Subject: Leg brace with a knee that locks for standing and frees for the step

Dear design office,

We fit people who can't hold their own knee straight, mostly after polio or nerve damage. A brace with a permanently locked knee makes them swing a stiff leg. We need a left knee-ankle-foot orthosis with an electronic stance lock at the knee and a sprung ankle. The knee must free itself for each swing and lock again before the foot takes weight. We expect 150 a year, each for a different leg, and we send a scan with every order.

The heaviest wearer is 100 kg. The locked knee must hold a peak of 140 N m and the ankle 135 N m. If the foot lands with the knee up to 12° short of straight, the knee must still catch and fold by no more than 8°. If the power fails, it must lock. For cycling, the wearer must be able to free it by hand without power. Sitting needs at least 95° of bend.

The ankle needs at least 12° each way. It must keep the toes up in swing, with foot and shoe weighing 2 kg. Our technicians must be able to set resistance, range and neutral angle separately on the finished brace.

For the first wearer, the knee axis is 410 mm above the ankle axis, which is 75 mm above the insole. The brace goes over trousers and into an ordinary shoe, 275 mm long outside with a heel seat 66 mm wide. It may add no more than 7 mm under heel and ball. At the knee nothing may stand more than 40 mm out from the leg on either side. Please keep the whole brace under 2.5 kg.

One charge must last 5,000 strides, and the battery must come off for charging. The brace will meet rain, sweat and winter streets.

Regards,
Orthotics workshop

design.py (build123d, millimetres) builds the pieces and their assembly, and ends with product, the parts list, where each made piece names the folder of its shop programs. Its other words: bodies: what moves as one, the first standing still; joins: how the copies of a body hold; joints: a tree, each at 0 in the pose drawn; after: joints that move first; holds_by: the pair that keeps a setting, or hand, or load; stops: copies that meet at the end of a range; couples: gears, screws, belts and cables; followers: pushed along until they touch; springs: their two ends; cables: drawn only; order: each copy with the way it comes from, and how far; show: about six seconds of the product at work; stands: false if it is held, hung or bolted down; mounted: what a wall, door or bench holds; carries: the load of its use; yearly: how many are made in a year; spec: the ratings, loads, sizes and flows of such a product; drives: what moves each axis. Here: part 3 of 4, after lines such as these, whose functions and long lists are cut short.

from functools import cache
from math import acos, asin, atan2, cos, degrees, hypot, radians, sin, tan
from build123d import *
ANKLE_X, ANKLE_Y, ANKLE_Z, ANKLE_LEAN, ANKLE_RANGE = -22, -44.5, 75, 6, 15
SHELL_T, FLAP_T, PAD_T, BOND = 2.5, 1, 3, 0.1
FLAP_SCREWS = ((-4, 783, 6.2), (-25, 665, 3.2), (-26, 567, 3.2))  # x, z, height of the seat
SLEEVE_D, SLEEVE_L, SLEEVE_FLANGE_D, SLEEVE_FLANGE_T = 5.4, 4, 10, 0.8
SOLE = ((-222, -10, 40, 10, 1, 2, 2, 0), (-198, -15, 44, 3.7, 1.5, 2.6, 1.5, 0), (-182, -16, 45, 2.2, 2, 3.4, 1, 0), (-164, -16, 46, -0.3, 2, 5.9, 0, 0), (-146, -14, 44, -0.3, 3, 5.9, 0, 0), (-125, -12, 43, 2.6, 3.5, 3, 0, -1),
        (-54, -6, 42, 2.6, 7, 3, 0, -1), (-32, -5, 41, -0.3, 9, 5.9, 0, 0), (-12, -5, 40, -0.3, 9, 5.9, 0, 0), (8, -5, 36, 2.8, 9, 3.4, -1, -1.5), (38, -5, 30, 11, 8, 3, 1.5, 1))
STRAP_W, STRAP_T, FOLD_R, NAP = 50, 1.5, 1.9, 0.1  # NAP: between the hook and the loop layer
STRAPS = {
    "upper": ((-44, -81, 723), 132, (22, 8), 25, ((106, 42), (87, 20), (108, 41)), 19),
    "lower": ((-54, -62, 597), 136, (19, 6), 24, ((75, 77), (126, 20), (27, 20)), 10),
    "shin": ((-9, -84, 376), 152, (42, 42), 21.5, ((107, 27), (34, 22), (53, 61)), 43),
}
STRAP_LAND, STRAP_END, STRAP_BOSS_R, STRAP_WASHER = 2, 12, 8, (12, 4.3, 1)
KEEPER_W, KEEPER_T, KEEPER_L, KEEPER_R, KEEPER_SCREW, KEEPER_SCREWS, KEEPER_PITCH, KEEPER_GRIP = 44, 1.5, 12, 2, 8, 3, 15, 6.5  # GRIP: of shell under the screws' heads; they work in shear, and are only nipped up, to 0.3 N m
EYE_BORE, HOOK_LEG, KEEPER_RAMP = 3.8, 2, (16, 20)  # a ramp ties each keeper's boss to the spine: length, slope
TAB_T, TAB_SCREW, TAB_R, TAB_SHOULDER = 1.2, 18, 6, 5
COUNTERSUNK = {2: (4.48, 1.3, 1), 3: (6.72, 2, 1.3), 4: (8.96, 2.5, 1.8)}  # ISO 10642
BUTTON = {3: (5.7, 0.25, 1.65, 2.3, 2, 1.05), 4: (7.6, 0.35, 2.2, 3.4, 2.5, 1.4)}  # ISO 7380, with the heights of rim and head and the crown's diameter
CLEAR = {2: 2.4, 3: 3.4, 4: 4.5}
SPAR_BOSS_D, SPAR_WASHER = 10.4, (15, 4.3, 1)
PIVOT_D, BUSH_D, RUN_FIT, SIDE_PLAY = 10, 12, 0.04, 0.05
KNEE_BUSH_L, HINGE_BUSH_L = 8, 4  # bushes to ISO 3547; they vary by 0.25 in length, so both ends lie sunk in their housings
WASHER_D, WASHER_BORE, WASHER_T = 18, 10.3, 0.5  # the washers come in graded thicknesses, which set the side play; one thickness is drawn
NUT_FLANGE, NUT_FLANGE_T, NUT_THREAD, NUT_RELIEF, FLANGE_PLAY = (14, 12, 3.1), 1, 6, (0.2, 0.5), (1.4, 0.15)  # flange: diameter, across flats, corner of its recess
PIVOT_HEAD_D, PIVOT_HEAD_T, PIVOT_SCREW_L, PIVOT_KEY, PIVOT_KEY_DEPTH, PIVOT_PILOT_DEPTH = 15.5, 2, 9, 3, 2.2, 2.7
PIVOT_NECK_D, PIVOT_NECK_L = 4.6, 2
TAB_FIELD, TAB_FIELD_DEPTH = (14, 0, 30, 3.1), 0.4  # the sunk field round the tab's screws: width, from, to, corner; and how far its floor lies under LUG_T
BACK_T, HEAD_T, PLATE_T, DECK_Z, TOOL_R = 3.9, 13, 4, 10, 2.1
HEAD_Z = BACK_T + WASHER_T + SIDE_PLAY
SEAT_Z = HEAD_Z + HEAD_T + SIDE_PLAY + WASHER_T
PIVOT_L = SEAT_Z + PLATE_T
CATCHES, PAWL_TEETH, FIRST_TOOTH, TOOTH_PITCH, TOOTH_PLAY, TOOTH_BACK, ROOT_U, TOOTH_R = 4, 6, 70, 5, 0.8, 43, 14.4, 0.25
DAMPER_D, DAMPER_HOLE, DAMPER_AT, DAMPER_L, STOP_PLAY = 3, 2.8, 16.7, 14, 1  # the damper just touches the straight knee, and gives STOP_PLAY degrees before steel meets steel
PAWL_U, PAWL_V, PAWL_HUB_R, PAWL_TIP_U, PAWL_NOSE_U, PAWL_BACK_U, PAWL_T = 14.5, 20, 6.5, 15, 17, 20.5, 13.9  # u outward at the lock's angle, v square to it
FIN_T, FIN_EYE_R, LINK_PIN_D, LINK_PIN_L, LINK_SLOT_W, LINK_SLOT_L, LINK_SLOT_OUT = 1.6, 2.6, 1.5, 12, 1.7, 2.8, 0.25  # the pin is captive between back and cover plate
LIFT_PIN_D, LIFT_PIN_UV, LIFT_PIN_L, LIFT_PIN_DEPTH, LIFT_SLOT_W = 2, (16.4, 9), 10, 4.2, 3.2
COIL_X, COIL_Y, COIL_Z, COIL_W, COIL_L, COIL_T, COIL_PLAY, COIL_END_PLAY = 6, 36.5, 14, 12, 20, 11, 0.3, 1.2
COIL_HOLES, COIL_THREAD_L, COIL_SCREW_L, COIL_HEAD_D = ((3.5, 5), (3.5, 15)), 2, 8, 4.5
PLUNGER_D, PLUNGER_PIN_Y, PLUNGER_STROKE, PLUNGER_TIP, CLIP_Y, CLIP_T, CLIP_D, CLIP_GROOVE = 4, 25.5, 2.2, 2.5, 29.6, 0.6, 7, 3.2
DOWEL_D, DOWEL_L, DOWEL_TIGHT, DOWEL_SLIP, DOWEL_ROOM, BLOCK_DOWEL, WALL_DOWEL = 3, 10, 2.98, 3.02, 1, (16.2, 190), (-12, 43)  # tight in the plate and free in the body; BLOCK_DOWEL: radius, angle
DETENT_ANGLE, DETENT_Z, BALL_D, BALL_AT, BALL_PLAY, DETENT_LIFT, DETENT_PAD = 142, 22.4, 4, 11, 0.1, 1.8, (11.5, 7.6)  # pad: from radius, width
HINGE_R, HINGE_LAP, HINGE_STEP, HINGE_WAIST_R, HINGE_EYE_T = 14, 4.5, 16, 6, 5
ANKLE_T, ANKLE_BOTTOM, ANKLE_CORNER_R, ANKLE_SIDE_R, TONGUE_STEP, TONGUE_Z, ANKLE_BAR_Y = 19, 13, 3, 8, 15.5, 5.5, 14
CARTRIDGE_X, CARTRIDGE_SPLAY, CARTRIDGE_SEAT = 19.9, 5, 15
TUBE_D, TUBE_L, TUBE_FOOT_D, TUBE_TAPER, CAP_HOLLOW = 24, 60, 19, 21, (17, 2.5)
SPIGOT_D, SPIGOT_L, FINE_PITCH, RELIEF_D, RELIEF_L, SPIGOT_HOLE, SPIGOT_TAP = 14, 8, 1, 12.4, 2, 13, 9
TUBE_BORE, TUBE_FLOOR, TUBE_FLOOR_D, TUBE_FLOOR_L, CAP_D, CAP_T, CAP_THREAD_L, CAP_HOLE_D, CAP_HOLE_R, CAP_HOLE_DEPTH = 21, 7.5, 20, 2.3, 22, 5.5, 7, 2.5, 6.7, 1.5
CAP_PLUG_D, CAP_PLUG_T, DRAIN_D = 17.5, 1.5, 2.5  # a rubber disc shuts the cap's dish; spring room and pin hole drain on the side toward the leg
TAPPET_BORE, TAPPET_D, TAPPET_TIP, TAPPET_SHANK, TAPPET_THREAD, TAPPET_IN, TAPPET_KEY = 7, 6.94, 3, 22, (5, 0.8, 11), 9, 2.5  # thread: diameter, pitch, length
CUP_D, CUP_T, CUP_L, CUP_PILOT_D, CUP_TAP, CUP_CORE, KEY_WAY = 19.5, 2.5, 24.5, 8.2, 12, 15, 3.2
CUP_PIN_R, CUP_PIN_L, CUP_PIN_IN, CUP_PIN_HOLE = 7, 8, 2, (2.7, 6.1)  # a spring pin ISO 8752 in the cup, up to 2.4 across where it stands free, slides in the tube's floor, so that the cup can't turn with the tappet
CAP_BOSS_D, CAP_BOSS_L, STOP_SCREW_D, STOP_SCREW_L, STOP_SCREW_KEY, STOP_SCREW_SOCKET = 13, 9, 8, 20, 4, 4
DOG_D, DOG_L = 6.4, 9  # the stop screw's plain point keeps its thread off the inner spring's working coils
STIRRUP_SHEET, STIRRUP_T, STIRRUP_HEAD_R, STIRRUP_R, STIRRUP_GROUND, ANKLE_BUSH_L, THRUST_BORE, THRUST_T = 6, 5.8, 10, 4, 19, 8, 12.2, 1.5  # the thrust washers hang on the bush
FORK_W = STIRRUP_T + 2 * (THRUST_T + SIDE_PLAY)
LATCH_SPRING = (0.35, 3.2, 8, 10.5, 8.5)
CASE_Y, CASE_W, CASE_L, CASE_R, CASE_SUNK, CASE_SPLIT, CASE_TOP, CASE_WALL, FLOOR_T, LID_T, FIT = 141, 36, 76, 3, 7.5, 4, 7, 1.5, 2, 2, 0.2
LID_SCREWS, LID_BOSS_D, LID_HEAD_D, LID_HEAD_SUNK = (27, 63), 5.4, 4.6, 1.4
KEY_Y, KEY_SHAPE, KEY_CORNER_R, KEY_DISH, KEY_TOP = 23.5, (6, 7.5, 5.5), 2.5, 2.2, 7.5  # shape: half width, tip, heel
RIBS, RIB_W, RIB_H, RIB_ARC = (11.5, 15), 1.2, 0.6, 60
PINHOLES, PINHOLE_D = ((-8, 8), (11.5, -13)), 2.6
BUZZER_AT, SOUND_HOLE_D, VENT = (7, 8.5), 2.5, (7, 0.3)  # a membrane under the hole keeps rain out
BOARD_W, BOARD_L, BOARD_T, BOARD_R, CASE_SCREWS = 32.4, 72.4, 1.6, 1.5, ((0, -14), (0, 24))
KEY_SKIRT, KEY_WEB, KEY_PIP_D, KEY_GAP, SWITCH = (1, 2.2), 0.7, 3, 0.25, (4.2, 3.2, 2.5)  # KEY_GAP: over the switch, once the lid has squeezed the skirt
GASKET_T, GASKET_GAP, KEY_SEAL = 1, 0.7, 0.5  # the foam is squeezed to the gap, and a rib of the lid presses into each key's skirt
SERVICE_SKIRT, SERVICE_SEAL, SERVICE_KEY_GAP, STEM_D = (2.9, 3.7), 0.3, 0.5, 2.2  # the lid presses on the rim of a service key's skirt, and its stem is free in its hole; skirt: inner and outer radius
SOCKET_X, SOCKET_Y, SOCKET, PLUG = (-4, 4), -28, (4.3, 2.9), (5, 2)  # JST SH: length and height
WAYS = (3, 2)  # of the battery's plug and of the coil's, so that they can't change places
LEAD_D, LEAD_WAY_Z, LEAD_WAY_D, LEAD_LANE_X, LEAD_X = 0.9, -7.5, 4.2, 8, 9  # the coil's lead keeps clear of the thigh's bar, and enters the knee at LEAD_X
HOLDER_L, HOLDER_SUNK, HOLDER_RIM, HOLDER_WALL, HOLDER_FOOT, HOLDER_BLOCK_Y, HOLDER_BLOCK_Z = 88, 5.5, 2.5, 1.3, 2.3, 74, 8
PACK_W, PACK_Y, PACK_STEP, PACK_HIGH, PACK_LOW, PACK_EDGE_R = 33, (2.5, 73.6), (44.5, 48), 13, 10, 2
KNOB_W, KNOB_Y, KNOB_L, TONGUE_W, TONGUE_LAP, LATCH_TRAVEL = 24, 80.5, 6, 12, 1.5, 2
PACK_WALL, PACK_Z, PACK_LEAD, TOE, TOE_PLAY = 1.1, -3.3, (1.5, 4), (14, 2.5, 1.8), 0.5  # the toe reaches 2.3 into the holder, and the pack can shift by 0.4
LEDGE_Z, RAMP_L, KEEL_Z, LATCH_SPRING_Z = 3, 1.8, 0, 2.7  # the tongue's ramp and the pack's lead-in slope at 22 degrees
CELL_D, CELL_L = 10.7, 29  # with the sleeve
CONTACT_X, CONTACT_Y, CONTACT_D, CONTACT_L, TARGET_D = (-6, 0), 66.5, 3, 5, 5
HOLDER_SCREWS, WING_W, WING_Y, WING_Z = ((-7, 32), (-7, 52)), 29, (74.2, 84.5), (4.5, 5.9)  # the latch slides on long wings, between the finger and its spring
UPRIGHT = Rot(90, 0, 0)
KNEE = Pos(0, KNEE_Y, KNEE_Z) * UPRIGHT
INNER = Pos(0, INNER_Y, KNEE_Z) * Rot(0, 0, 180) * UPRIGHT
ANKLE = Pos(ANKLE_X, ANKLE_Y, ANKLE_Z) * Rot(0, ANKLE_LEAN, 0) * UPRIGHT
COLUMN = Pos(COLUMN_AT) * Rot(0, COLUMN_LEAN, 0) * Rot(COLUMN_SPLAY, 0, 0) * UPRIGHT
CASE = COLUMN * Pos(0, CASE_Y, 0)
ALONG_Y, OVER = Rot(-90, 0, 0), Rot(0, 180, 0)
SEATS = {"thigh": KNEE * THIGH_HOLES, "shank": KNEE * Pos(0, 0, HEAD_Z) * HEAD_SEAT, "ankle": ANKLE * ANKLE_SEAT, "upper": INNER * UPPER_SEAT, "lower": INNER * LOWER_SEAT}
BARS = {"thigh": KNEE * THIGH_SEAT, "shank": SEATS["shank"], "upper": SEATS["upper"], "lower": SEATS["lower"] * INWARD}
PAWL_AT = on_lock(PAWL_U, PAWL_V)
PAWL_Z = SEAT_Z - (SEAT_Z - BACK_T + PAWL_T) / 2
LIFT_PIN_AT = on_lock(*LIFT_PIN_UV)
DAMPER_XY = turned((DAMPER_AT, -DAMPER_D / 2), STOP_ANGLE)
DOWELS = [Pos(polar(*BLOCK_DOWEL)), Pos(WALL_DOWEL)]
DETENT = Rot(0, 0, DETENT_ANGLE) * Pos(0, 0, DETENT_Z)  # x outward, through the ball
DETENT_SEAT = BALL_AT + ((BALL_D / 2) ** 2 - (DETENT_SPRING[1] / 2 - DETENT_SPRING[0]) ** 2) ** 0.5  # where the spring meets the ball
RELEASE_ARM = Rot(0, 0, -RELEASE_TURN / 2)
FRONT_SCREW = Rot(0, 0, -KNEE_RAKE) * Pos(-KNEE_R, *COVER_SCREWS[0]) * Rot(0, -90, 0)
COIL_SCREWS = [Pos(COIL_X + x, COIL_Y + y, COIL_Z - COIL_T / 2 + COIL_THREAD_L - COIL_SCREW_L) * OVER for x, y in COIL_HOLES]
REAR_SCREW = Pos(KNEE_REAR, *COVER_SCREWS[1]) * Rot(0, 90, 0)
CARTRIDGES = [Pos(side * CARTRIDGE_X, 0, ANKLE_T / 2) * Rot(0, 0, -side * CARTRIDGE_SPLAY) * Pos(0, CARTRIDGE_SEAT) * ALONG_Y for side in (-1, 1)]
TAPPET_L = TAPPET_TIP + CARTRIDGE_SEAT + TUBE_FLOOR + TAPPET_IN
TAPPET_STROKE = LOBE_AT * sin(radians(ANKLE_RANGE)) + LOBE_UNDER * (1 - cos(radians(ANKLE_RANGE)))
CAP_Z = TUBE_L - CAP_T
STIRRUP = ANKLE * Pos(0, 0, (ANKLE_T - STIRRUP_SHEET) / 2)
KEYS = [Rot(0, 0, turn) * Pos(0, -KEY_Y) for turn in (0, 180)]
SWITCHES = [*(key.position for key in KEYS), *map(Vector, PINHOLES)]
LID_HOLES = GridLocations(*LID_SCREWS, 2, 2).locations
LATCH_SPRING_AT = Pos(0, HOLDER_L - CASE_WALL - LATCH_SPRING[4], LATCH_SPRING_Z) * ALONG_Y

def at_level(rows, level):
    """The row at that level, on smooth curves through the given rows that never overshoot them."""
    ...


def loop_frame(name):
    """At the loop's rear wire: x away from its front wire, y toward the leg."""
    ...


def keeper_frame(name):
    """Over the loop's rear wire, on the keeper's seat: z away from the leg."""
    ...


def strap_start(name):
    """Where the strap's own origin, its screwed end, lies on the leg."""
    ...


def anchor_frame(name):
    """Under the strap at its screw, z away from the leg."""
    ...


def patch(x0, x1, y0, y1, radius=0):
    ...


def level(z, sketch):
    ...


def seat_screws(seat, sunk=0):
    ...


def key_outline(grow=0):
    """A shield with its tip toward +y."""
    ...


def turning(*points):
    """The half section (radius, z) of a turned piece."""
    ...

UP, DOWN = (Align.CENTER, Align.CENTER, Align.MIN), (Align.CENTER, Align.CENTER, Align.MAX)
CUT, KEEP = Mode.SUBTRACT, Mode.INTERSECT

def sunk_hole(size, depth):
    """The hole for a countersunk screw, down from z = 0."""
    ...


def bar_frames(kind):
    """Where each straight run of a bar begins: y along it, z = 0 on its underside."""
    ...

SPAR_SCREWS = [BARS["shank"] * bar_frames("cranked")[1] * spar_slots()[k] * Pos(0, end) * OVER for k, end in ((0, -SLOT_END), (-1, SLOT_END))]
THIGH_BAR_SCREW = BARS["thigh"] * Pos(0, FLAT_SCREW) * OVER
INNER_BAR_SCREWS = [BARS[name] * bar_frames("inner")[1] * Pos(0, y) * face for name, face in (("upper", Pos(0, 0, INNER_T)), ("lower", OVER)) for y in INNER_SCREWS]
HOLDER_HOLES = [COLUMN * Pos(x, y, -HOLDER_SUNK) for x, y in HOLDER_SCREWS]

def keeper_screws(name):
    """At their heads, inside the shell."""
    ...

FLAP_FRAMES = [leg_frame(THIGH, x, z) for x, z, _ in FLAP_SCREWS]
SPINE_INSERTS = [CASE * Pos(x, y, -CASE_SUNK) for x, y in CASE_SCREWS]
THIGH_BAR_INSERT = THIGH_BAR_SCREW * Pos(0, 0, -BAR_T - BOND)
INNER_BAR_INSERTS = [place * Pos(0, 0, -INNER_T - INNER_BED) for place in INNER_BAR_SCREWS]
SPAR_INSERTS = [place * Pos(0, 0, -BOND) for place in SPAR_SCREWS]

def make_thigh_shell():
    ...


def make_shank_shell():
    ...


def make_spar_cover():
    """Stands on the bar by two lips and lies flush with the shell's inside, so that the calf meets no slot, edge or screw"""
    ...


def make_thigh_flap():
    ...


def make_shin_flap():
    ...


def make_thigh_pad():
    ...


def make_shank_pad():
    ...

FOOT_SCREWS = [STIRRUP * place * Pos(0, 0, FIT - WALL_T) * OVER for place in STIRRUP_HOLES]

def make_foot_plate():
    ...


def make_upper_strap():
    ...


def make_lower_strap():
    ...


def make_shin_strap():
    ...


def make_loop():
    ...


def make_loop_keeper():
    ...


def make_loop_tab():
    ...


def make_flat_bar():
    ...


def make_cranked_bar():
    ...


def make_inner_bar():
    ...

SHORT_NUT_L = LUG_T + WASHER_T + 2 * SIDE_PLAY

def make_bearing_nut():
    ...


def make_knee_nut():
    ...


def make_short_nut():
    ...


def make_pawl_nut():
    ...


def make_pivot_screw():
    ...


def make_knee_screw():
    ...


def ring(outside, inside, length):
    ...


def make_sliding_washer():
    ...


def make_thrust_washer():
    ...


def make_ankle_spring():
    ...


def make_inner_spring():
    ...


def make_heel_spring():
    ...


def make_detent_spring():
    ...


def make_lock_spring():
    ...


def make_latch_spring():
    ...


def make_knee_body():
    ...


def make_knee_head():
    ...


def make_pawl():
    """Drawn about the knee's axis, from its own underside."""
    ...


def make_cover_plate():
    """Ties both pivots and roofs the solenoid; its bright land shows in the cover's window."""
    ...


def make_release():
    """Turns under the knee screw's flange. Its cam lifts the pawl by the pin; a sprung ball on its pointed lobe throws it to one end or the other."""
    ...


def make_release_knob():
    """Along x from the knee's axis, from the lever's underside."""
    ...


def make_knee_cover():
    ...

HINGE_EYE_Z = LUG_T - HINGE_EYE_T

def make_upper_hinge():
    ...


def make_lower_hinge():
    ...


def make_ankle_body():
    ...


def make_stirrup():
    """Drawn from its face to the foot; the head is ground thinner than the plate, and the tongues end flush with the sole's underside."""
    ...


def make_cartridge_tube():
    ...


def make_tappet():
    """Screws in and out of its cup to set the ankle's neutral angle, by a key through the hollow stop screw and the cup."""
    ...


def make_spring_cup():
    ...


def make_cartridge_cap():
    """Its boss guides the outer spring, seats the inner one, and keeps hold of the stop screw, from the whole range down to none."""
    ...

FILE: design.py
@cache
def make_cap_plug():
    """Pushed into the cap's dish, over the stop screw's bore and thread; it is prised out to set them."""
    with BuildPart() as disc:
        Cylinder(CAP_PLUG_D / 2, CAP_PLUG_T, align=UP)
    return disc.part


@cache
def make_stop_screw():
    """M8 x 1, the cap's own pitch: held by its key, it keeps its height while the cap is turned. Hollow for the tappet's key, so that range and neutral angle are set each by itself."""
    r, way, key = STOP_SCREW_D / 2, KEY_WAY / 2, STOP_SCREW_KEY / 2
    pilot, dog, point = -STOP_SCREW_SOCKET - 0.5, DOG_D / 2, DOG_L - STOP_SCREW_L
    return socketed(turning((key, 0), (r - 0.8, 0), (r, -0.8), (r, point + r - dog), (dog, point), (dog, -STOP_SCREW_L), (way, -STOP_SCREW_L), (way, pilot), (key, pilot)), STOP_SCREW_KEY, STOP_SCREW_SOCKET, 0)


# ======== Controller
def case_outline(inset=0):
    return patch(inset - CASE_W / 2, CASE_W / 2 - inset, inset - CASE_L / 2, CASE_L / 2 - inset, max(CASE_R - inset, 1))


@cache
def make_controller_case():
    floor = FLOOR_T - CASE_SUNK
    with BuildPart() as case:
        extrude(level(-CASE_SUNK, case_outline()), CASE_SUNK + CASE_SPLIT - GASKET_GAP)  # the lid stands on the board, and squeezes the gasket on this rim
        chamfer(case.edges().group_by(Axis.Z)[0], 0.5)
        extrude(level(floor, case_outline(CASE_WALL)), CASE_TOP + CASE_SUNK, mode=CUT)
        with Locations((0, 0, floor)), Locations(*LID_HOLES):
            Cylinder(LID_BOSS_D / 2 + 0.6, -BOARD_T - floor, align=UP)
            Cylinder(1.5, -BOARD_T - floor, align=UP, mode=CUT)  # M2 inserts
        with Locations(*((x, y, floor) for x, y in CASE_SCREWS)):
            add(sunk_hole(3, FLOOR_T), mode=CUT)
        extrude(level(floor - 1, patch(SOCKET_X[0] - 3, SOCKET_X[1] + 3, -CASE_L / 2 - 1, 3 - CASE_L / 2)), 1 - floor - BOARD_T - FIT, mode=CUT)  # the leads' slot
    return case.part


@cache
def make_lid_gasket():
    with BuildPart() as gasket:
        extrude(case_outline(), GASKET_T)
        extrude(case_outline(CASE_WALL), GASKET_T, mode=CUT)
    return gasket.part


@cache
def make_controller_lid():
    under = CASE_TOP - LID_T
    with BuildPart() as lid:
        extrude(level(CASE_SPLIT, case_outline()), CASE_TOP - CASE_SPLIT)
        fillet(lid.edges().group_by(Axis.Z)[-1], 1)
        extrude(level(CASE_SPLIT - 1.5, case_outline(CASE_WALL + FIT)), 2)  # the lip that pilots it
        extrude(case_outline(CASE_WALL + FIT + 1), under, mode=CUT)
        with Locations(*LID_HOLES):
            Cylinder(LID_BOSS_D / 2, under, align=UP)
        with Locations((0, 0, CASE_TOP)), Locations(*LID_HOLES):
            CounterBoreHole(CLEAR[2] / 2, LID_HEAD_D / 2, LID_HEAD_SUNK)
        for key in KEYS:
            extrude(key_outline(KEY_DISH).moved(key * Pos(0, 0, CASE_TOP - RIB_H)), 1, mode=CUT)
            extrude(key_outline(KEY_SKIRT[1] - FIT).moved(key * Pos(0, 0, under)), -KEY_SEAL)
            extrude(key_outline(KEY_SKIRT[0] + FIT).moved(key), under, mode=CUT)
            extrude(key_outline(0.3).moved(key), CASE_TOP, mode=CUT)
            with BuildSketch(Plane.XY.offset(CASE_TOP)):
                for radius in RIBS:
                    with BuildLine(mode=Mode.PRIVATE) as arc:
                        CenterArc((0, 0), radius, 90 - RIB_ARC / 2, RIB_ARC)
                    with Locations(key):
                        SlotArc(arc.edges()[0], RIB_W)
            extrude(amount=RIB_H)
        with Locations(*((x, y, CASE_TOP) for x, y in PINHOLES)):
            Hole(PINHOLE_D / 2)
        with Locations((*BUZZER_AT, CASE_TOP)):
            Hole(SOUND_HOLE_D / 2)
    return lid.part


@cache
def make_key():
    """A silicone key: its skirt stands on the board, its web flexes, and its pip presses the switch. The lid's rib holds it down by the skirt's squeeze."""
    under = CASE_TOP - LID_T
    with BuildPart() as key:
        extrude(level(under, key_outline()), KEY_TOP + KEY_SEAL - under)
        fillet(key.edges().group_by(Axis.Z)[-1], 1)
        extrude(key_outline(KEY_SKIRT[1]), under)
        extrude(key_outline(KEY_SKIRT[0]), under - KEY_WEB, mode=CUT)
        with Locations((0, 0, under)):
            Cylinder(KEY_PIP_D / 2, under - KEY_SEAL - SWITCH[2] - KEY_GAP, align=DOWN)
    return key.part


@cache
def make_service_key():
    """Its skirt stands on the board, and its web holds the stem clear of the switch; it is sunk in the lid, and pressed with a pen."""
    under, (inside, outside), pip = CASE_TOP - LID_T, SERVICE_SKIRT, SWITCH[2] + SERVICE_KEY_GAP
    with BuildPart() as key:
        add(ring(2 * outside, 2 * inside, under + SERVICE_SEAL))
        with Locations((0, 0, under)):
            Cylinder(inside, KEY_WEB, align=DOWN)
        with Locations((0, 0, pip)):
            Cylinder(STEM_D / 2, CASE_TOP - FIT - pip, align=UP)
    return key.part


@cache
def make_board():
    with BuildPart() as board:
        with BuildSketch():
            RectangleRounded(BOARD_W, BOARD_L, BOARD_R)
            with Locations(*LID_HOLES):
                Circle(1.1, mode=CUT)
        extrude(amount=BOARD_T)
    return board.part


# ======== Battery
def knob_outline(grow=0, travel=0):
    return patch(-KNOB_W / 2 - grow, KNOB_W / 2 + grow, KNOB_Y - KNOB_L / 2, KNOB_Y + KNOB_L / 2 + travel, KNOB_L / 2 - 0.5)


@cache
def make_battery_holder():
    half, floor, end = CASE_W / 2, FLOOR_T - HOLDER_SUNK, HOLDER_L - CASE_WALL
    with BuildPart() as holder:
        extrude(level(-HOLDER_SUNK, patch(-half, half, 0, HOLDER_L, CASE_R)), HOLDER_SUNK + HOLDER_BLOCK_Z)
        fillet(holder.edges().group_by(Axis.Z)[-1], 1)
        extrude(level(HOLDER_RIM, patch(-CASE_W, CASE_W, -1, HOLDER_BLOCK_Y)), HOLDER_BLOCK_Z, mode=CUT)
        extrude(level(floor, patch(HOLDER_WALL - half, half - HOLDER_WALL, HOLDER_FOOT, HOLDER_BLOCK_Y, 0.5)), PACK_HIGH, mode=CUT)
        extrude(level(floor - TOE_PLAY, patch(-TOE[0] / 2 - FIT, TOE[0] / 2 + FIT, -1, HOLDER_FOOT + 2)), TOE[2] + TOE_PLAY + 2 * FIT, mode=CUT)  # takes the battery's toe
        # The latch goes in from behind, and its bed after it
        extrude(level(-HOLDER_SUNK, patch(-WING_W / 2 - FIT, WING_W / 2 + FIT, HOLDER_BLOCK_Y - 0.5, end)), HOLDER_SUNK + WING_Z[1] + FIT, mode=CUT)
        extrude(knob_outline(FIT, LATCH_TRAVEL), PACK_HIGH, mode=CUT)
        extrude(patch(-TONGUE_W / 2 - FIT, TONGUE_W / 2 + FIT, PACK_Y[1] - TONGUE_LAP - FIT, KNOB_Y), PACK_HIGH, both=True, mode=CUT)
        with Locations(*((x, CONTACT_Y, floor) for x in CONTACT_X)):
            Cylinder(CONTACT_D / 2 + 1.2, CONTACT_L - 2, align=DOWN)
            Cylinder(CONTACT_D / 2 + BOND, CONTACT_L, align=DOWN, mode=CUT)
        with Locations(*((x, y, floor) for x, y in HOLDER_SCREWS)):
            add(sunk_hole(3, FLOOR_T), mode=CUT)
    return holder.part


@cache
def make_latch():
    (front, rear), (under, top), tip = WING_Y, WING_Z, PACK_Y[1] - TONGUE_LAP
    with BuildPart() as latch:
        extrude(level(under, knob_outline()), HOLDER_BLOCK_Z + 0.8 - under)
        fillet(latch.edges().group_by(Axis.Z)[-1], 0.6)
        extrude(level(under, patch(-WING_W / 2, WING_W / 2, front, rear)), top - under)
        with BuildSketch(Plane.YZ):
            Polygon((front, KEEL_Z), (rear, KEEL_Z), (rear, top), (KNOB_Y, top), (KNOB_Y, HOLDER_BLOCK_Z), (tip + RAMP_L, HOLDER_BLOCK_Z), (tip, LEDGE_Z + 0.5), (tip, LEDGE_Z), (front, LEDGE_Z), align=None)
        extrude(amount=TONGUE_W / 2, both=True)
        extrude(level(HOLDER_BLOCK_Z - 0.7, patch(-TONGUE_W / 2 - 1, TONGUE_W / 2 + 1, KNOB_Y - 1, KNOB_Y + 1, 0.8)), 2, mode=CUT)  # nail groove
        with Locations(LATCH_SPRING_AT):
            Cylinder(LATCH_SPRING[1] / 2 + FIT, LATCH_SPRING[4], align=UP, mode=CUT)
    return latch.part


@cache
def make_latch_bed():
    """The latch's wings slide on it, and it stops the pack's end"""
    half, keel, end = WING_W / 2, TONGUE_W / 2 + FIT, HOLDER_L - CASE_WALL - FIT
    with BuildPart() as bed:
        extrude(level(-HOLDER_SUNK, patch(-half, half, HOLDER_BLOCK_Y, end)), HOLDER_SUNK + WING_Z[0] - FIT)
        extrude(level(KEEL_Z - 2 * FIT, patch(-keel, keel, HOLDER_BLOCK_Y, end)), PACK_HIGH, mode=CUT)
        with BuildSketch(Plane.XY.offset(-HOLDER_SUNK)):
            with Locations((0, (HOLDER_BLOCK_Y + end) / 2)):
                Rectangle(WING_W - 2 * CASE_WALL, end - HOLDER_BLOCK_Y - 2 * CASE_WALL)
        extrude(amount=HOLDER_SUNK - CASE_WALL, mode=CUT)
    return bed.part


def pack_body(inset):
    (start, end), (step, stepped) = PACK_Y, PACK_STEP
    with BuildPart() as pack:
        with BuildSketch(Plane.YZ):
            Polygon((start + inset, PACK_Z), (end - 2.5 * inset, PACK_Z), (end - 2.5 * inset, PACK_LOW - inset), (stepped - inset / 2, PACK_LOW - inset), (step - inset / 2, PACK_HIGH - inset), (start + inset, PACK_HIGH - inset), align=None)
        extrude(amount=PACK_W / 2 - inset, both=True)
        fillet(pack.edges().filter_by(lambda edge: abs(edge.center().X) > PACK_W / 4 and edge.center().Z > PACK_Z + 1), PACK_EDGE_R - inset)
    return pack.part


@cache
def make_battery_case():
    with BuildPart() as case:
        add(pack_body(0))
        add(pack_body(PACK_WALL), mode=CUT)
        with BuildSketch(Plane.YZ):
            Polygon((PACK_Y[1] - PACK_LEAD[0], PACK_Z), (PACK_Y[1], PACK_Z), (PACK_Y[1], PACK_Z + PACK_LEAD[1]), align=None)
        extrude(amount=PACK_W, both=True, mode=CUT)
        extrude(level(PACK_Z, patch(-TOE[0] / 2, TOE[0] / 2, PACK_Y[0] - TOE[1], PACK_Y[0])), TOE[2])
        extrude(level(LEDGE_Z, patch(-TONGUE_W / 2 - FIT, TONGUE_W / 2 + FIT, PACK_Y[1] - TONGUE_LAP - FIT, HOLDER_L)), PACK_HIGH, mode=CUT)
    return case.part


@cache
def make_battery_floor():
    inset = PACK_WALL + BOND
    with BuildPart() as floor:
        extrude(level(PACK_Z, patch(inset - PACK_W / 2, PACK_W / 2 - inset, PACK_Y[0] + inset, PACK_Y[1] - 2.5 * PACK_WALL - BOND, 1)), PACK_WALL)
        with Locations(*((x, CONTACT_Y, PACK_Z) for x in CONTACT_X)):
            Cylinder(TARGET_D / 2 + 1, 3, align=UP)
            Cylinder(CONTACT_D / 2 + BOND, 3, align=UP, mode=CUT)
            Cylinder(TARGET_D / 2 + BOND, 0.5, align=UP, mode=CUT)
    return floor.part


# ======== Bought parts
def socketed(profile, key, depth, top):
    with BuildPart() as screw:
        revolve(profile, Axis.Z)
        with BuildSketch(Plane.XY.offset(top)):
            RegularPolygon(key / 2, 6, major_radius=False)
        extrude(amount=-depth, mode=CUT)
    return screw.part


@cache
def countersunk_screw(size, length):
    head, key, depth = COUNTERSUNK[size]
    r = size / 2
    return socketed(turning((0, 0), (head / 2, 0), (r, r - head / 2), (r, size / 10 - length), (0.8 * r, -length), (0, -length)), key, depth, 0)


def domed_screw(size, length, head, rim, height, crown):
    r = size / 2
    with BuildSketch(Plane.XZ) as profile:
        with BuildLine():
            SagittaArc((head / 2, rim), (crown / 2, height), -height / 9)
            Polyline((crown / 2, height), (0, height), (0, -length), (0.8 * r, -length), (r, size / 10 - length), (r, 0), (head / 2, 0), (head / 2, rim))
        make_face()
    return profile.sketch


@cache
def button_screw(length, size=4):
    head, rim, height, crown, key, depth = BUTTON[size]
    return socketed(domed_screw(size, length, head, rim, height, crown), key, depth, height)


@cache
def pan_screw(length):
    with BuildPart() as screw:
        revolve(domed_screw(2, length, 4, 0.7, 1.6, 2.4), Axis.Z)  # ISO 7045 M2
        with Locations((0, 0, 1.6)):
            Box(2, 0.5, 1.6, mode=CUT)
            Box(0.5, 2, 1.6, mode=CUT)
    return screw.part


@cache
def insert(size, length):
    with BuildPart() as sleeve:
        Cylinder(size / 2 + 0.5, length, align=DOWN)
        Hole(size / 2)
    return sleeve.part


@cache
def pin(diameter, length):
    with BuildPart() as rod:
        Cylinder(diameter / 2, length, align=UP)
        chamfer(rod.edges().filter_by(GeomType.CIRCLE), diameter / 10)
    return rod.part


@cache
def make_sleeve_nut():
    with BuildPart() as nut:
        Cylinder(SLEEVE_D / 2, SLEEVE_L, align=UP)
        Cylinder(SLEEVE_FLANGE_D / 2, SLEEVE_FLANGE_T, align=DOWN)
        Hole(2)
    return nut.part


@cache
def make_solenoid():
    """Along y from its front face: a steel frame round the coil, with two tapped collars in its foot."""
    with BuildPart() as solenoid:
        extrude(patch(-COIL_W / 2, COIL_W / 2, 0, COIL_L), COIL_T / 2, both=True)
        extrude(patch(-COIL_W, COIL_W, 1.5, COIL_L - 1.5), COIL_T / 2 - 1, both=True, mode=CUT)
        with Locations(ALONG_Y):
            Cylinder(COIL_T / 2 - 1.3, COIL_L, align=UP)
            Cylinder(PLUNGER_D / 2 + 0.05, COIL_L * 0.6 + PLUNGER_STROKE, align=UP, mode=CUT)
        with Locations(*((x, y, -COIL_T / 2) for x, y in COIL_HOLES)):
            Cylinder(1.7, COIL_THREAD_L, align=UP)
            Cylinder(1, COIL_THREAD_L, align=UP, mode=CUT)  # M2
    return solenoid.part


@cache
def make_plunger():
    """Along y from its cross hole."""
    with BuildPart() as plunger:
        with Locations(Pos(0, -PLUNGER_TIP) * ALONG_Y):
            Cylinder(PLUNGER_D / 2, PLUNGER_TIP + COIL_Y - PLUNGER_PIN_Y + COIL_L * 0.6, align=UP)
        Box(PLUNGER_D, 2 * FIN_EYE_R + 1.6, FIN_T + 0.4, mode=CUT)
        Cylinder(LINK_PIN_D / 2, PLUNGER_D, mode=CUT)
        add(ring(CLIP_D, CLIP_GROOVE, CLIP_T + 0.05).moved(Pos(0, CLIP_Y - PLUNGER_PIN_Y) * ALONG_Y), mode=CUT)
    return plunger.part


@cache
def make_e_clip():
    with BuildPart() as clip:
        add(ring(CLIP_D, CLIP_GROOVE, CLIP_T))
        Box(CLIP_D, 2.7, 2, align=(Align.MIN, Align.CENTER, Align.CENTER), mode=CUT)
    return clip.part


@cache
def make_detent_ball():
    with BuildPart() as ball:
        Sphere(BALL_D / 2)
    return ball.part


@cache
def make_switch():
    with BuildPart() as switch:
        Box(*SWITCH[:2], 1.8, align=UP)
        Cylinder(1.2, SWITCH[2], align=UP)
    return switch.part


@cache
def socket(ways):
    """Hangs under z = 0, its mouth toward -y."""
    with BuildPart() as housing:
        Box(ways + 2, *SOCKET, align=DOWN)
        with Locations((0, -2, -SOCKET[1] / 2)):
            Box(ways + 1 + BOND, PLUG[0], PLUG[1] + BOND, mode=CUT)
    return housing.part


@cache
def plug(ways):
    with BuildPart() as housing:
        with Locations((0, -2, -SOCKET[1] / 2)):
            Box(ways + 1, *PLUG)
    return housing.part


@cache
def make_vent():
    with BuildPart() as membrane:
        Cylinder(VENT[0] / 2, VENT[1], align=DOWN)
    return membrane.part

@cache
def make_cells():
    """Four 2/3 AAA cells, two by two, in a shrunk sleeve; along y from z = 0 up."""
    with BuildPart() as cells:
        with BuildSketch(Plane.XZ):
            with Locations((0, CELL_D / 2)):
                with GridLocations(CELL_D, 0, 2, 1):
                    Circle(CELL_D / 2)
                Rectangle(CELL_D, CELL_D / 2)
        extrude(amount=-2 * CELL_L)
    return cells.part


@cache
def make_contact_pin():
    """As the battery holds it: pressed in by 1 mm."""
    with BuildPart() as contact:
        Cylinder(CONTACT_D / 2, CONTACT_L, align=DOWN)
        Cylinder(0.8, PACK_Z + HOLDER_SUNK - FLOOR_T, align=UP)
    return contact.part


@cache
def make_contact_stud():
    with BuildPart() as stud:
        Cylinder(TARGET_D / 2, 0.5, align=UP)
        Cylinder(CONTACT_D / 2, CONTACT_L, align=UP)
    return stud.part


# ======== Assembly
KNEE_WASHERS = (BACK_T, SEAT_Z - WASHER_T)
ANKLE_WASHERS = ((ANKLE_T - FORK_W) / 2, (ANKLE_T + FORK_W) / 2 - THRUST_T)
HINGE_WASHERS = (HINGE_LAP - SIDE_PLAY, SHORT_NUT_L - WASHER_T)
ANCHORS = [anchor_frame(name) for name in STRAPS]
KEEPER_HOLES = [*keeper_screws("upper"), *keeper_screws("lower")]
TAB_HOLE = keeper_frame("shin") * Pos(TAB_SCREW, 0)
SOCKETS = [CASE * Pos(x, SOCKET_Y, -BOARD_T) for x in SOCKET_X]
BAR_SCREWS = [screw for name, seat in SEATS.items() for screw in seat_screws(seat, TAB_FIELD_DEPTH if name == "shank" else 0)]
STOP_SCREW_TOP = TUBE_FLOOR + CUP_L + TAPPET_STROKE + STOP_SCREW_L
CELLS_AT = Vector(0, PACK_Y[0] + 2 * PACK_WALL, PACK_Z + PACK_WALL)

if __name__ == "__main__":
    bar_screw, washer = countersunk_screw(4, 10), make_sliding_washer()
    strap_washer, spar_washer = ring(*STRAP_WASHER), ring(*SPAR_WASHER)
    assembly = Compound(children=[
        Location() * make_foot_plate(),  # Foot plate-1
        STIRRUP * make_stirrup(),  # Stirrup-1
        *[place * countersunk_screw(4, 6) for place in FOOT_SCREWS],  # Stirrup screw
        ANKLE * Pos(0, 0, (ANKLE_T - ANKLE_BUSH_L) / 2) * ring(BUSH_D, PIVOT_D, ANKLE_BUSH_L),  # Ankle bush-1
        ANKLE * make_ankle_body(),  # Ankle body-1
        *[ANKLE * Pos(0, 0, z) * make_thrust_washer() for z in ANKLE_WASHERS],  # Thrust washer
        ANKLE * make_bearing_nut(),  # Bearing nut-1
        ANKLE * Pos(0, 0, ANKLE_T) * make_pivot_screw(),  # Pivot screw-1
        *[ANKLE * place * make_cartridge_tube() for place in CARTRIDGES],  # Cartridge tube
        *[ANKLE * place * Pos(0, 0, -CARTRIDGE_SEAT - TAPPET_TIP) * make_tappet() for place in CARTRIDGES],  # Tappet
        *[ANKLE * place * Pos(0, 0, TUBE_FLOOR) * make_spring_cup() for place in CARTRIDGES],  # Spring cup
        *[ANKLE * place * Pos(0, CUP_PIN_R, TUBE_FLOOR + CUP_PIN_IN - CUP_PIN_L) * pin(LIFT_PIN_D, CUP_PIN_L) for place in CARTRIDGES],  # Cup pin
        ANKLE * CARTRIDGES[0] * Pos(0, 0, TUBE_FLOOR + CUP_T) * make_ankle_spring(),  # Ankle spring-1
        ANKLE * CARTRIDGES[0] * Pos(0, 0, TUBE_FLOOR + CUP_T) * make_inner_spring(),  # Inner spring-1
        ANKLE * CARTRIDGES[1] * Pos(0, 0, TUBE_FLOOR + CUP_T) * make_heel_spring(),  # Heel spring-1
        *[ANKLE * place * Pos(0, 0, CAP_Z) * make_cartridge_cap() for place in CARTRIDGES],  # Cartridge cap
        *[ANKLE * place * Pos(0, 0, STOP_SCREW_TOP) * make_stop_screw() for place in CARTRIDGES],  # Stop screw
        *[ANKLE * place * Pos(0, 0, TUBE_L - CAP_HOLLOW[1]) * make_cap_plug() for place in CARTRIDGES],  # Cap plug
        Location() * make_shank_shell(),  # Shank shell-1
        Location() * make_shin_flap(),  # Shin flap-1
        Location() * make_shank_pad(),  # Shank pad-1
        Location() * make_thigh_shell(),  # Thigh shell-1
        Location() * make_thigh_flap(),  # Thigh flap-1
        Location() * make_thigh_pad(),  # Thigh pad-1
        BARS["thigh"] * make_flat_bar(),  # Flat bar-1
        BARS["shank"] * make_cranked_bar(),  # Cranked bar-1
        *[BARS[name] * make_inner_bar() for name in ("upper", "lower")],  # Inner bar
        *[place * bar_screw for place in BAR_SCREWS],  # Bar screw
        *[place * insert(4, 4) for place in (THIGH_BAR_INSERT, *SPAR_INSERTS)],  # Bar insert
        THIGH_BAR_SCREW * button_screw(10),  # Thigh bar screw-1
        *[place * spar_washer for place in SPAR_SCREWS],  # Spar washer
        *[place * Pos(0, 0, SPAR_WASHER[2]) * button_screw(6) for place in SPAR_SCREWS],  # Spar screw
        Location() * make_spar_cover(),  # Spar cover-1
        *[place * insert(3, 3) for place in INNER_BAR_INSERTS],  # Inner bar insert
        *[place * button_screw(8, 3) for place in INNER_BAR_SCREWS],  # Inner bar screw
        KNEE * make_knee_body(),  # Knee body-1
        KNEE * Pos(0, 0, HEAD_Z) * make_knee_head(),  # Knee head-1
        KNEE * Pos(0, 0, HEAD_Z + (HEAD_T - KNEE_BUSH_L) / 2) * ring(BUSH_D, PIVOT_D, KNEE_BUSH_L),  # Knee bush-1
        *[KNEE * Pos(0, 0, z) * washer for z in KNEE_WASHERS],  # Sliding washer
        KNEE * make_knee_nut(),  # Knee nut-1
        KNEE * Pos(0, 0, PIVOT_L) * make_knee_screw(),  # Knee screw-1
        KNEE * Pos(DAMPER_XY) * Pos(0, 0, BACK_T) * pin(DAMPER_D, DAMPER_L),  # Damper-1
        *[KNEE * place * Pos(0, 0, PIVOT_L - DOWEL_L) * pin(DOWEL_D, DOWEL_L) for place in DOWELS],  # Dowel
        KNEE * Pos(0, 0, PAWL_Z) * make_pawl(),  # Pawl-1
        KNEE * Pos(PAWL_AT) * make_pawl_nut(),  # Pawl nut-1
        KNEE * Pos(PAWL_AT) * Pos(0, 0, PIVOT_L) * bar_screw,  # Pawl screw-1
        KNEE * Pos(LIFT_PIN_AT) * Pos(0, 0, PAWL_Z + PAWL_T - LIFT_PIN_DEPTH) * pin(LIFT_PIN_D, LIFT_PIN_L),  # Lift pin-1
        KNEE * Pos(COIL_X, COIL_Y, COIL_Z) * make_solenoid(),  # Solenoid-1
        *[KNEE * place * pan_screw(COIL_SCREW_L) for place in COIL_SCREWS],  # Solenoid screw
        KNEE * Pos(COIL_X, PLUNGER_PIN_Y, COIL_Z) * make_plunger(),  # Plunger-1
        KNEE * Pos(COIL_X, PLUNGER_PIN_Y, (BACK_T + SEAT_Z - LINK_PIN_L) / 2) * pin(LINK_PIN_D, LINK_PIN_L),  # Link pin-1
        KNEE * Pos(COIL_X, CLIP_Y, COIL_Z) * ALONG_Y * make_e_clip(),  # E-clip-1
        KNEE * Pos(COIL_X, CLIP_Y + CLIP_T, COIL_Z) * ALONG_Y * make_lock_spring(),  # Lock spring-1
        KNEE * make_cover_plate(),  # Cover plate-1
        KNEE * Pos(0, 0, PIVOT_L) * make_release(),  # Release-1
        KNEE * RELEASE_ARM * Pos(0, 0, PIVOT_L) * make_release_knob(),  # Release knob-1
        KNEE * DETENT * Pos(BALL_AT, 0) * make_detent_ball(),  # Detent ball-1
        KNEE * DETENT * Pos(DETENT_SEAT, 0) * Rot(0, 90, 0) * make_detent_spring(),  # Detent spring-1
        KNEE * make_knee_cover(),  # Knee cover-1
        *[KNEE * place * countersunk_screw(2, 4) for place in (FRONT_SCREW, REAR_SCREW)],  # Cover screw
        INNER * make_upper_hinge(),  # Upper hinge-1
        INNER * Rot(0, 0, 180) * make_lower_hinge(),  # Lower hinge-1
        INNER * Pos(0, 0, HINGE_EYE_Z + (HINGE_EYE_T - HINGE_BUSH_L) / 2) * ring(BUSH_D, PIVOT_D, HINGE_BUSH_L),  # Short bush-1
        *[INNER * Pos(0, 0, z) * washer for z in HINGE_WASHERS],  # Sliding washer
        INNER * make_short_nut(),  # Short nut-1
        INNER * Pos(0, 0, SHORT_NUT_L) * make_pivot_screw(),  # Pivot screw-2
        strap_start("upper") * make_upper_strap(),  # Upper strap-1
        strap_start("lower") * make_lower_strap(),  # Lower strap-1
        strap_start("shin") * make_shin_strap(),  # Shin strap-1
        *[loop_frame(name) * UPRIGHT * make_loop() for name in STRAPS],  # Loop
        *[keeper_frame(name) * make_loop_keeper() for name in ("upper", "lower")],  # Loop keeper
        keeper_frame("shin") * make_loop_tab(),  # Loop tab-1
        *[place * countersunk_screw(3, 8) for place in KEEPER_HOLES],  # Keeper screw
        *[place * insert(4, 6) for place in ANCHORS],  # Strap insert
        TAB_HOLE * insert(4, 6),  # Tab insert-1
        *[place * Pos(0, 0, STRAP_T) * strap_washer for place in ANCHORS],  # Strap washer
        *[place * Pos(0, 0, STRAP_T + STRAP_WASHER[2]) * button_screw(8) for place in ANCHORS],  # Strap screw
        TAB_HOLE * Pos(0, 0, TAB_T) * button_screw(6),  # Tab screw-1
        *[place * Pos(0, 0, FIT - BOND - FLAP_T) * make_sleeve_nut() for place in FLAP_FRAMES],  # Sleeve nut
        FLAP_FRAMES[0] * Pos(0, 0, FLAP_SCREWS[0][2]) * button_screw(8),  # Long flap screw-1
        *[place * Pos(0, 0, row[2]) * button_screw(5) for place, row in zip(FLAP_FRAMES[1:], FLAP_SCREWS[1:])],  # Flap screw
        *[place * insert(3, 4) for place in SPINE_INSERTS],  # Spine insert
        *[place * Pos(0, 0, FLOOR_T) * countersunk_screw(3, 6) for place in SPINE_INSERTS],  # Spine screw
        *[place * Pos(0, 0, FLOOR_T) * countersunk_screw(3, 12) for place in HOLDER_HOLES],  # Holder screw
        CASE * make_controller_case(),  # Controller case-1
        *[CASE * place * Pos(0, 0, -BOARD_T) * insert(2, 3) for place in LID_HOLES],  # Lid insert
        CASE * Pos(0, 0, -BOARD_T) * make_board(),  # Board-1
        *[CASE * Pos(at) * make_switch() for at in SWITCHES],  # Switch
        SOCKETS[0] * socket(WAYS[0]),  # Battery socket-1
        SOCKETS[0] * plug(WAYS[0]),  # Battery plug-1
        SOCKETS[1] * socket(WAYS[1]),  # Socket-1
        SOCKETS[1] * plug(WAYS[1]),  # Plug-1
        *[CASE * place * Pos(0, 0, -KEY_SEAL) * make_key() for place in KEYS],  # Key
        *[CASE * Pos(x, y) * make_service_key() for x, y in PINHOLES],  # Service key
        CASE * make_controller_lid(),  # Controller lid-1
        CASE * Pos(0, 0, CASE_SPLIT - GASKET_GAP) * make_lid_gasket(),  # Lid gasket-1
        CASE * Pos(*BUZZER_AT, CASE_TOP - LID_T) * make_vent(),  # Vent-1
        *[CASE * place * Pos(0, 0, CASE_TOP - LID_HEAD_SUNK) * pan_screw(10) for place in LID_HOLES],  # Lid screw
        COLUMN * make_battery_holder(),  # Battery holder-1
        *[COLUMN * Pos(x, CONTACT_Y, FLOOR_T - HOLDER_SUNK) * make_contact_pin() for x in CONTACT_X],  # Contact pin
        COLUMN * make_latch(),  # Latch-1
        COLUMN * make_latch_bed(),  # Latch bed-1
        COLUMN * LATCH_SPRING_AT * make_latch_spring(),  # Latch spring-1
        COLUMN * make_battery_case(),  # Battery case-1
        COLUMN * make_battery_floor(),  # Battery floor-1
        COLUMN * Pos(CELLS_AT) * make_cells(),  # Cells-1
        *[COLUMN * Pos(x, CONTACT_Y, PACK_Z) * make_contact_stud() for x in CONTACT_X],  # Contact stud
    ])


# ======== Product
def at(frame, *point):
    return [round(v, 3) for v in (frame * Pos(*point)).position]


def way(frame, *direction):
    return [round(v, 5) for v in ((frame * Pos(*direction)).position - frame.position).normalized()]


def copies(name, *numbers):
    return [f"{name}-{n}" for n in numbers]


def made(name, material, finish, **more):
    return name, {"folder": name.lower().replace(" ", "_"), "material": material, "finish": finish, **more}


def put(names, frame=None, direction=(0, 0, 1), travel=30, **more):
    step = {"put": [names] if isinstance(names, str) else names, **more}
    return {**step, "from": way(frame, *direction), "travel": travel} if frame is not None else step


def moves(*legs):
    """A way out, as straight moves: each a frame, a direction in it and a length."""
    return [[round(length * v, 3) for v in way(frame, *direction)] for frame, direction, length in legs]


def group(name, *steps):
    return {"group": name, "steps": list(steps)}


def thread(male, d, pitch, start, end, x=0, y=0):
    return {"male": male, "d": d, "pitch": pitch, "from": [x, y, start], "to": [x, y, end]}


def lead(colour, *points):
    return {"d": LEAD_D, "finish": f"{colour} plastic", "through": [["thigh", at(frame, *point), way(frame, *heading)] for frame, point, heading in points]}


WORLD, BACKWARD, UPWARD, DOWNWARD = Location(), (0, 0, -1), (0, 1, 0), (0, -1, 0)
CARBON, BLACK, WEAVE, BLUE, GREY = "#1f1c1a paint", "#26262a plastic", "#5d595a plastic", "#2a62c9 plastic", "#8f8c87 anodised aluminium"
SOLENOID = "open-frame pull solenoid 20 x 12 x 11, 4.5 V 2.7 W, 7.5 ohm, 3 mm stroke, holds 3 N or more seated at 0.6 A, clevis plunger"
# A wearer of 100 kg. Knee: 54 N m standing on the last catch, 140 after an undamped drop of one tooth onto it. Ankle: the whole weight on the ball, 138 ahead of the pivot, against the stop
WEARER, KNEE_MOMENT, ANKLE_MOMENT = 980, 140, 135  # N, N m
HEEL, LAST_CATCH = at_level(SOLE, ANKLE_X), (CATCHES - 1) * TOOTH_PITCH
STRIDE, PULL_IN, SWING, HOLD_DUTY = 1.1, 0.05, 0.5, 0.65  # seconds of a stride, at full current, and held; the share of the last that the coil is switched on
PLUG_AT = (SOCKET_Y - PLUG[0] + 0.5, -BOARD_T - SOCKET[1] / 2)
ANKLE_SPRINGS, SPAR_SLOPE, PACK_SWING = ("Ankle spring-1", "Heel spring-1"), BARS["shank"] * bar_frames("cranked")[1], 10
CELL_END = CELLS_AT + Vector(0, 2 * CELL_L, CONTACT_L - PACK_WALL - 0.5)


def cartridge_steps(n, *springs):
    frame = ANKLE * CARTRIDGES[n - 1]
    return [group(f"tappet {n}", put(f"Spring cup-{n}"), put(f"Cup pin-{n}", frame, BACKWARD, 8), put(f"Tappet-{n}", frame, BACKWARD, 15)),
            group(f"cartridge {n}", put(f"Cartridge tube-{n}"), put(f"@tappet {n}", frame, travel=90), *(put(copy, frame, travel=55) for copy in springs),
                  put(f"Cartridge cap-{n}", frame, travel=20), put(f"Stop screw-{n}", frame, travel=24), put(f"Cap plug-{n}", frame, travel=8)),  # a hand press holds the cap down on the springs until its thread bites
            put(f"@cartridge {n}", frame, travel=40)]


def strap_order(n, name):
    return [put(f"{name} strap-1", in_place="threaded"), put(f"Strap washer-{n}", ANCHORS[n - 1], travel=10), put(f"Strap screw-{n}", ANCHORS[n - 1], travel=15)]


def hooked(frame):
    return moves((frame, (-1, 0, 0), HOOK_LEG + EYE_BORE / 2), (frame, (0, 0, 1), 15))


def keeper_order(n, name):
    frame, screws = keeper_frame(name), range(KEEPER_SCREWS * (n - 1) + 1, KEEPER_SCREWS * n + 1)
    return [group(f"keeper {n}", put(f"Loop-{n}"), put(f"Loop keeper-{n}", path=hooked(frame))), put(f"@keeper {n}", frame), put(copies("Keeper screw", *screws), frame, BACKWARD, 15)]


product = {
    "name": "Knee-ankle-foot orthosis with electronic stance lock",
    "yearly": 150,
    "pieces": dict([
        *(made(name, "PA12", CARBON) for name in ("Thigh shell", "Shank shell", "Foot plate")),
        *(made(name, "PA12", WEAVE, flexible=True) for name in ("Thigh flap", "Shin flap")),
        *(made(name, "felt", "#2b2b2d felt") for name in ("Thigh pad", "Shank pad")),
        *(made(name, "fabric", "#232222 fabric") for name in ("Upper strap", "Lower strap", "Shin strap")),
        made("Loop", "stainless steel 420", "stainless steel"),
        *(made(name, "stainless steel 304", "#26262a paint") for name in ("Loop keeper", "Loop tab")),
        *(made(name, "PA12", BLACK) for name in ("Spar cover", "Knee cover", "Release knob", "Controller case", "Controller lid", "Battery holder", "Latch bed", "Battery case", "Battery floor")),
        made("Latch", "PA12", BLUE),
        made("Key", "silicone", "#2f55c8 rubber"),
        made("Service key", "silicone", "black rubber"),
        made("Lid gasket", "foam", "black rubber"),
        made("Board", "FR4", "green plastic"),
        made("Inner bar", "titanium grade 2", "titanium"),
        *(made(name, "aluminium 7075-T6", GREY) for name in ("Upper hinge", "Lower hinge")),
        made("Ankle body", "aluminium 7075-T6", GREY, threads=[{"male": False, "d": SPIGOT_D, "pitch": FINE_PITCH, "from": at(place, 0, 0, 0), "to": at(place, 0, 0, -SPIGOT_TAP)} for place in CARTRIDGES]),
        made("Cover plate", "aluminium 7075-T6", "anodised aluminium"),
        *(made(name, "stainless steel 420", "stainless steel") for name in ("Knee body", "Knee head", "Pawl", "Pawl nut", "Stirrup", "Flat bar", "Cranked bar")),
        made("Tappet", "stainless steel 420", "stainless steel", threads=[thread(True, *TAPPET_THREAD[:2], TAPPET_L - TAPPET_THREAD[2], TAPPET_L)]),
        made("Bearing nut", "stainless steel 420", "stainless steel", threads=[thread(False, NUT_THREAD, 1, 0, ANKLE_T)]),
        made("Knee nut", "stainless steel 420", "stainless steel", threads=[thread(False, NUT_THREAD, 1, 0, PIVOT_L)]),
        made("Short nut", "stainless steel 420", "stainless steel", threads=[thread(False, NUT_THREAD, 1, 0, SHORT_NUT_L)]),
        *(made(name, "stainless steel 420", "stainless steel", threads=[thread(True, NUT_THREAD, 1, -PIVOT_NECK_L, -PIVOT_SCREW_L)]) for name in ("Pivot screw", "Knee screw")),
        made("Sliding washer", "acetal (POM)", "#a8453a plastic"),
        made("Thrust washer", "phosphor bronze", "bronze"),
        made("Release", "stainless steel 304", "stainless steel"),
        made("Stop screw", "stainless steel 420", "stainless steel", threads=[thread(True, STOP_SCREW_D, FINE_PITCH, 0, DOG_L - STOP_SCREW_L)]),
        made("Cartridge tube", "aluminium 7075-T6", "#1b1b1d anodised aluminium", threads=[thread(True, SPIGOT_D, FINE_PITCH, -RELIEF_L, -SPIGOT_L), thread(False, CAP_D, FINE_PITCH, TUBE_L, TUBE_L - CAP_THREAD_L)]),
        made("Cartridge cap", "aluminium 7075-T6", "anodised aluminium", threads=[thread(True, CAP_D, FINE_PITCH, 0, CAP_T)]),
        made("Spring cup", "aluminium 7075-T6", "aluminium", threads=[thread(False, *TAPPET_THREAD[:2], 0, CUP_TAP)]),
        *(made(name, "spring steel", "zinc steel") for name in ("Ankle spring", "Inner spring", "Heel spring")),
        made("Cap plug", "rubber EPDM", "black rubber"),
        *(made(name, "stainless steel 304", "stainless steel") for name in ("Lock spring", "Detent spring", "Latch spring")),
        ("Solenoid", {"bought": SOLENOID, "finish": "zinc steel", "material": "steel", "grams": 11, "threads": [thread(False, 2, 0.4, -COIL_T / 2, COIL_THREAD_L - COIL_T / 2, x, y) for x, y in COIL_HOLES]}),
        ("Plunger", {"bought": SOLENOID, "finish": "nickel", "material": "steel", "grams": 2}),
        ("Knee bush", {"bought": "PTFE-lined plain bush 10 x 12 x 8", "finish": "bronze", "material": "bronze", "grams": 2}),
        ("Ankle bush", {"bought": "PTFE-lined plain bush 10 x 12 x 8", "finish": "bronze", "material": "bronze", "grams": 2}),
        ("Short bush", {"bought": "PTFE-lined plain bush 10 x 12 x 4", "finish": "bronze", "material": "bronze", "grams": 1}),
        ("Damper", {"bought": "polyurethane round cord 3 x 14, 85 Shore A", "finish": "#d9a520 rubber", "material": "rubber", "grams": 0.1}),
        *((name, {"bought": f"spring pin ISO 8752 2 x {length}", "finish": "stainless steel", "material": "stainless steel", "grams": 0.2}) for name, length in (("Lift pin", LIFT_PIN_L), ("Cup pin", CUP_PIN_L))),
        ("Dowel", {"bought": "hardened dowel pin ISO 8734 3 m6 x 10", "finish": "stainless steel", "material": "stainless steel", "grams": 0.55}),
        ("E-clip", {"bought": "DIN6799 3.2"}),
        ("Vent", {"bought": "self-adhesive ePTFE acoustic vent 7 x 0.3", "finish": "black plastic", "grams": 0.02}),
        *((name, {"bought": size, "finish": "stainless steel"}) for name, size in (
            ("Bar screw", "ISO10642 M4x10"), ("Pawl screw", "ISO10642 M4x10"), ("Cover screw", "ISO10642 M2x4"), ("Spine screw", "ISO10642 M3x6"),
            ("Flap screw", "ISO7380 M4x5"), ("Long flap screw", "ISO7380 M4x8"), ("Lid screw", "ISO7045 M2x10"), ("Solenoid screw", "ISO7045 M2x8"), ("Stirrup screw", "ISO10642 M4x6"),
            ("Holder screw", "ISO10642 M3x12"), ("Thigh bar screw", "ISO7380 M4x10"), ("Spar screw", "ISO7380 M4x6"), ("Inner bar screw", "ISO7380 M3x8"), ("Link pin", "ISO2338 1.5x12"), ("Detent ball", "BALL 4"))),

        *((name, {"bought": size, "finish": "blackened stainless steel"}) for name, size in (("Strap screw", "ISO7380 M4x8"), ("Tab screw", "ISO7380 M4x6"), ("Keeper screw", "ISO10642 M3x8"))),
        ("Strap washer", {"bought": "wide washer ISO 7093, 4.3 x 12 x 1", "finish": "stainless steel", "material": "stainless steel", "grams": 0.8}),
        ("Spar washer", {"bought": "fender washer 4.3 x 15 x 1", "finish": "stainless steel", "material": "stainless steel", "grams": 1.3}),
        *((name, {"bought": size}) for name, size in (("Spine insert", "INSERT M3x4"), ("Strap insert", "INSERT M4x6"), ("Tab insert", "INSERT M4x6"), ("Lid insert", "INSERT M2x3"),
                                                       ("Bar insert", "INSERT M4x4"), ("Inner bar insert", "INSERT M3x3"))),
        ("Sleeve nut", {"bought": "flanged sleeve nut M4 x 4", "finish": "stainless steel", "material": "stainless steel", "grams": 0.8, "threads": [thread(False, 4, 0.7, -SLEEVE_FLANGE_T, SLEEVE_L)]}),
        ("Switch", {"bought": "tactile switch PTS810, 16 V 50 mA", "finish": "black plastic", "grams": 0.1}),
        ("Socket", {"bought": "socket JST SM02B-SRSS-TB, 1 A", "finish": "white plastic", "grams": 0.1}),
        ("Plug", {"bought": "keyed plug JST SHR-02V-S, 1 A", "finish": "white plastic", "grams": 0.1}),
        ("Battery socket", {"bought": "socket JST SM03B-SRSS-TB, 1 A", "finish": "white plastic", "grams": 0.1}),
        ("Battery plug", {"bought": "keyed plug JST SHR-03V-S, 1 A", "finish": "white plastic", "grams": 0.1}),
        ("Cells", {"bought": "NiMH cell pack 4.8 V 400 mAh, 4 x 2/3 AAA with resettable fuse", "finish": "green plastic", "grams": 31}),
        ("Contact pin", {"bought": "spring-loaded contact pin 3 x 5, stroke 1.4, 2 A", "finish": "gold", "material": "brass", "grams": 0.3}),
        ("Contact stud", {"bought": "contact target stud 5 x 5, 2 A", "finish": "gold", "material": "brass", "grams": 0.3}),
    ]),
    "bodies": {
        "foot": ["Foot plate-1", "Stirrup-1", "Ankle bush-1", *copies("Stirrup screw", 1, 2, 3)],
        "shank": ["Shank shell-1", "Shin flap-1", "Shank pad-1", "Spar cover-1", "Shin strap-1", "Loop-3", "Loop tab-1", "Strap washer-3", "Strap insert-3", "Strap screw-3", "Tab insert-1", "Tab screw-1",
                  "Cranked bar-1", "Inner bar-2", *copies("Bar screw", 3, 4, 5, 6, 9, 10), *copies("Bar insert", 2, 3), *copies("Inner bar insert", 3, 4), *copies("Inner bar screw", 3, 4),
                  "Knee head-1", "Knee bush-1", "Lower hinge-1", "Short bush-1", "Ankle body-1", "Bearing nut-1", "Pivot screw-1", *ANKLE_SPRINGS, "Inner spring-1",
                  *(copy for name in ("Spar washer", "Spar screw", "Thrust washer", "Cartridge tube", "Cartridge cap", "Stop screw", "Cap plug") for copy in copies(name, 1, 2))],
        "front tappet": ["Tappet-1", "Spring cup-1", "Cup pin-1"],
        "rear tappet": ["Tappet-2", "Spring cup-2", "Cup pin-2"],
        "thigh": [*(f"{name}-1" for name in (
            "Thigh shell", "Thigh flap", "Thigh pad", "Upper strap", "Lower strap", "Long flap screw", "Flat bar", "Bar insert", "Thigh bar screw", "Inner bar", "Knee body", "Damper", "Pawl nut", "Pawl screw", "Knee screw",
            "Solenoid", "Lock spring", "Cover plate", "Detent spring", "Knee cover", "Upper hinge", "Short nut", "Controller case", "Board", "Socket", "Plug", "Battery socket", "Battery plug", "Controller lid", "Lid gasket", "Vent",
            "Battery holder", "Latch bed", "Latch spring", "Battery case", "Battery floor", "Cells")),
            *(copy for name in ("Loop", "Loop keeper", "Strap insert", "Strap washer", "Strap screw", "Flap screw", "Cover screw", "Solenoid screw", "Inner bar insert", "Inner bar screw", "Spine insert", "Spine screw",
                                "Holder screw", "Key", "Service key", "Contact pin", "Contact stud", "Dowel") for copy in copies(name, 1, 2)),
            *(copy for name in ("Lid insert", "Lid screw", "Switch") for copy in copies(name, 1, 2, 3, 4)), *copies("Keeper screw", *range(1, 2 * KEEPER_SCREWS + 1)),
            *copies("Sleeve nut", 1, 2, 3), *copies("Bar screw", 1, 2, 7, 8), *copies("Sliding washer", 1, 2, 3, 4), "Knee nut-1", "Pivot screw-2"],
        "pawl": ["Pawl-1", "Lift pin-1"],
        "plunger": ["Plunger-1", "Link pin-1", "E-clip-1"],
        "release": ["Release-1", "Release knob-1"],
        "detent": ["Detent ball-1"],
        "latch": ["Latch-1"],
    },
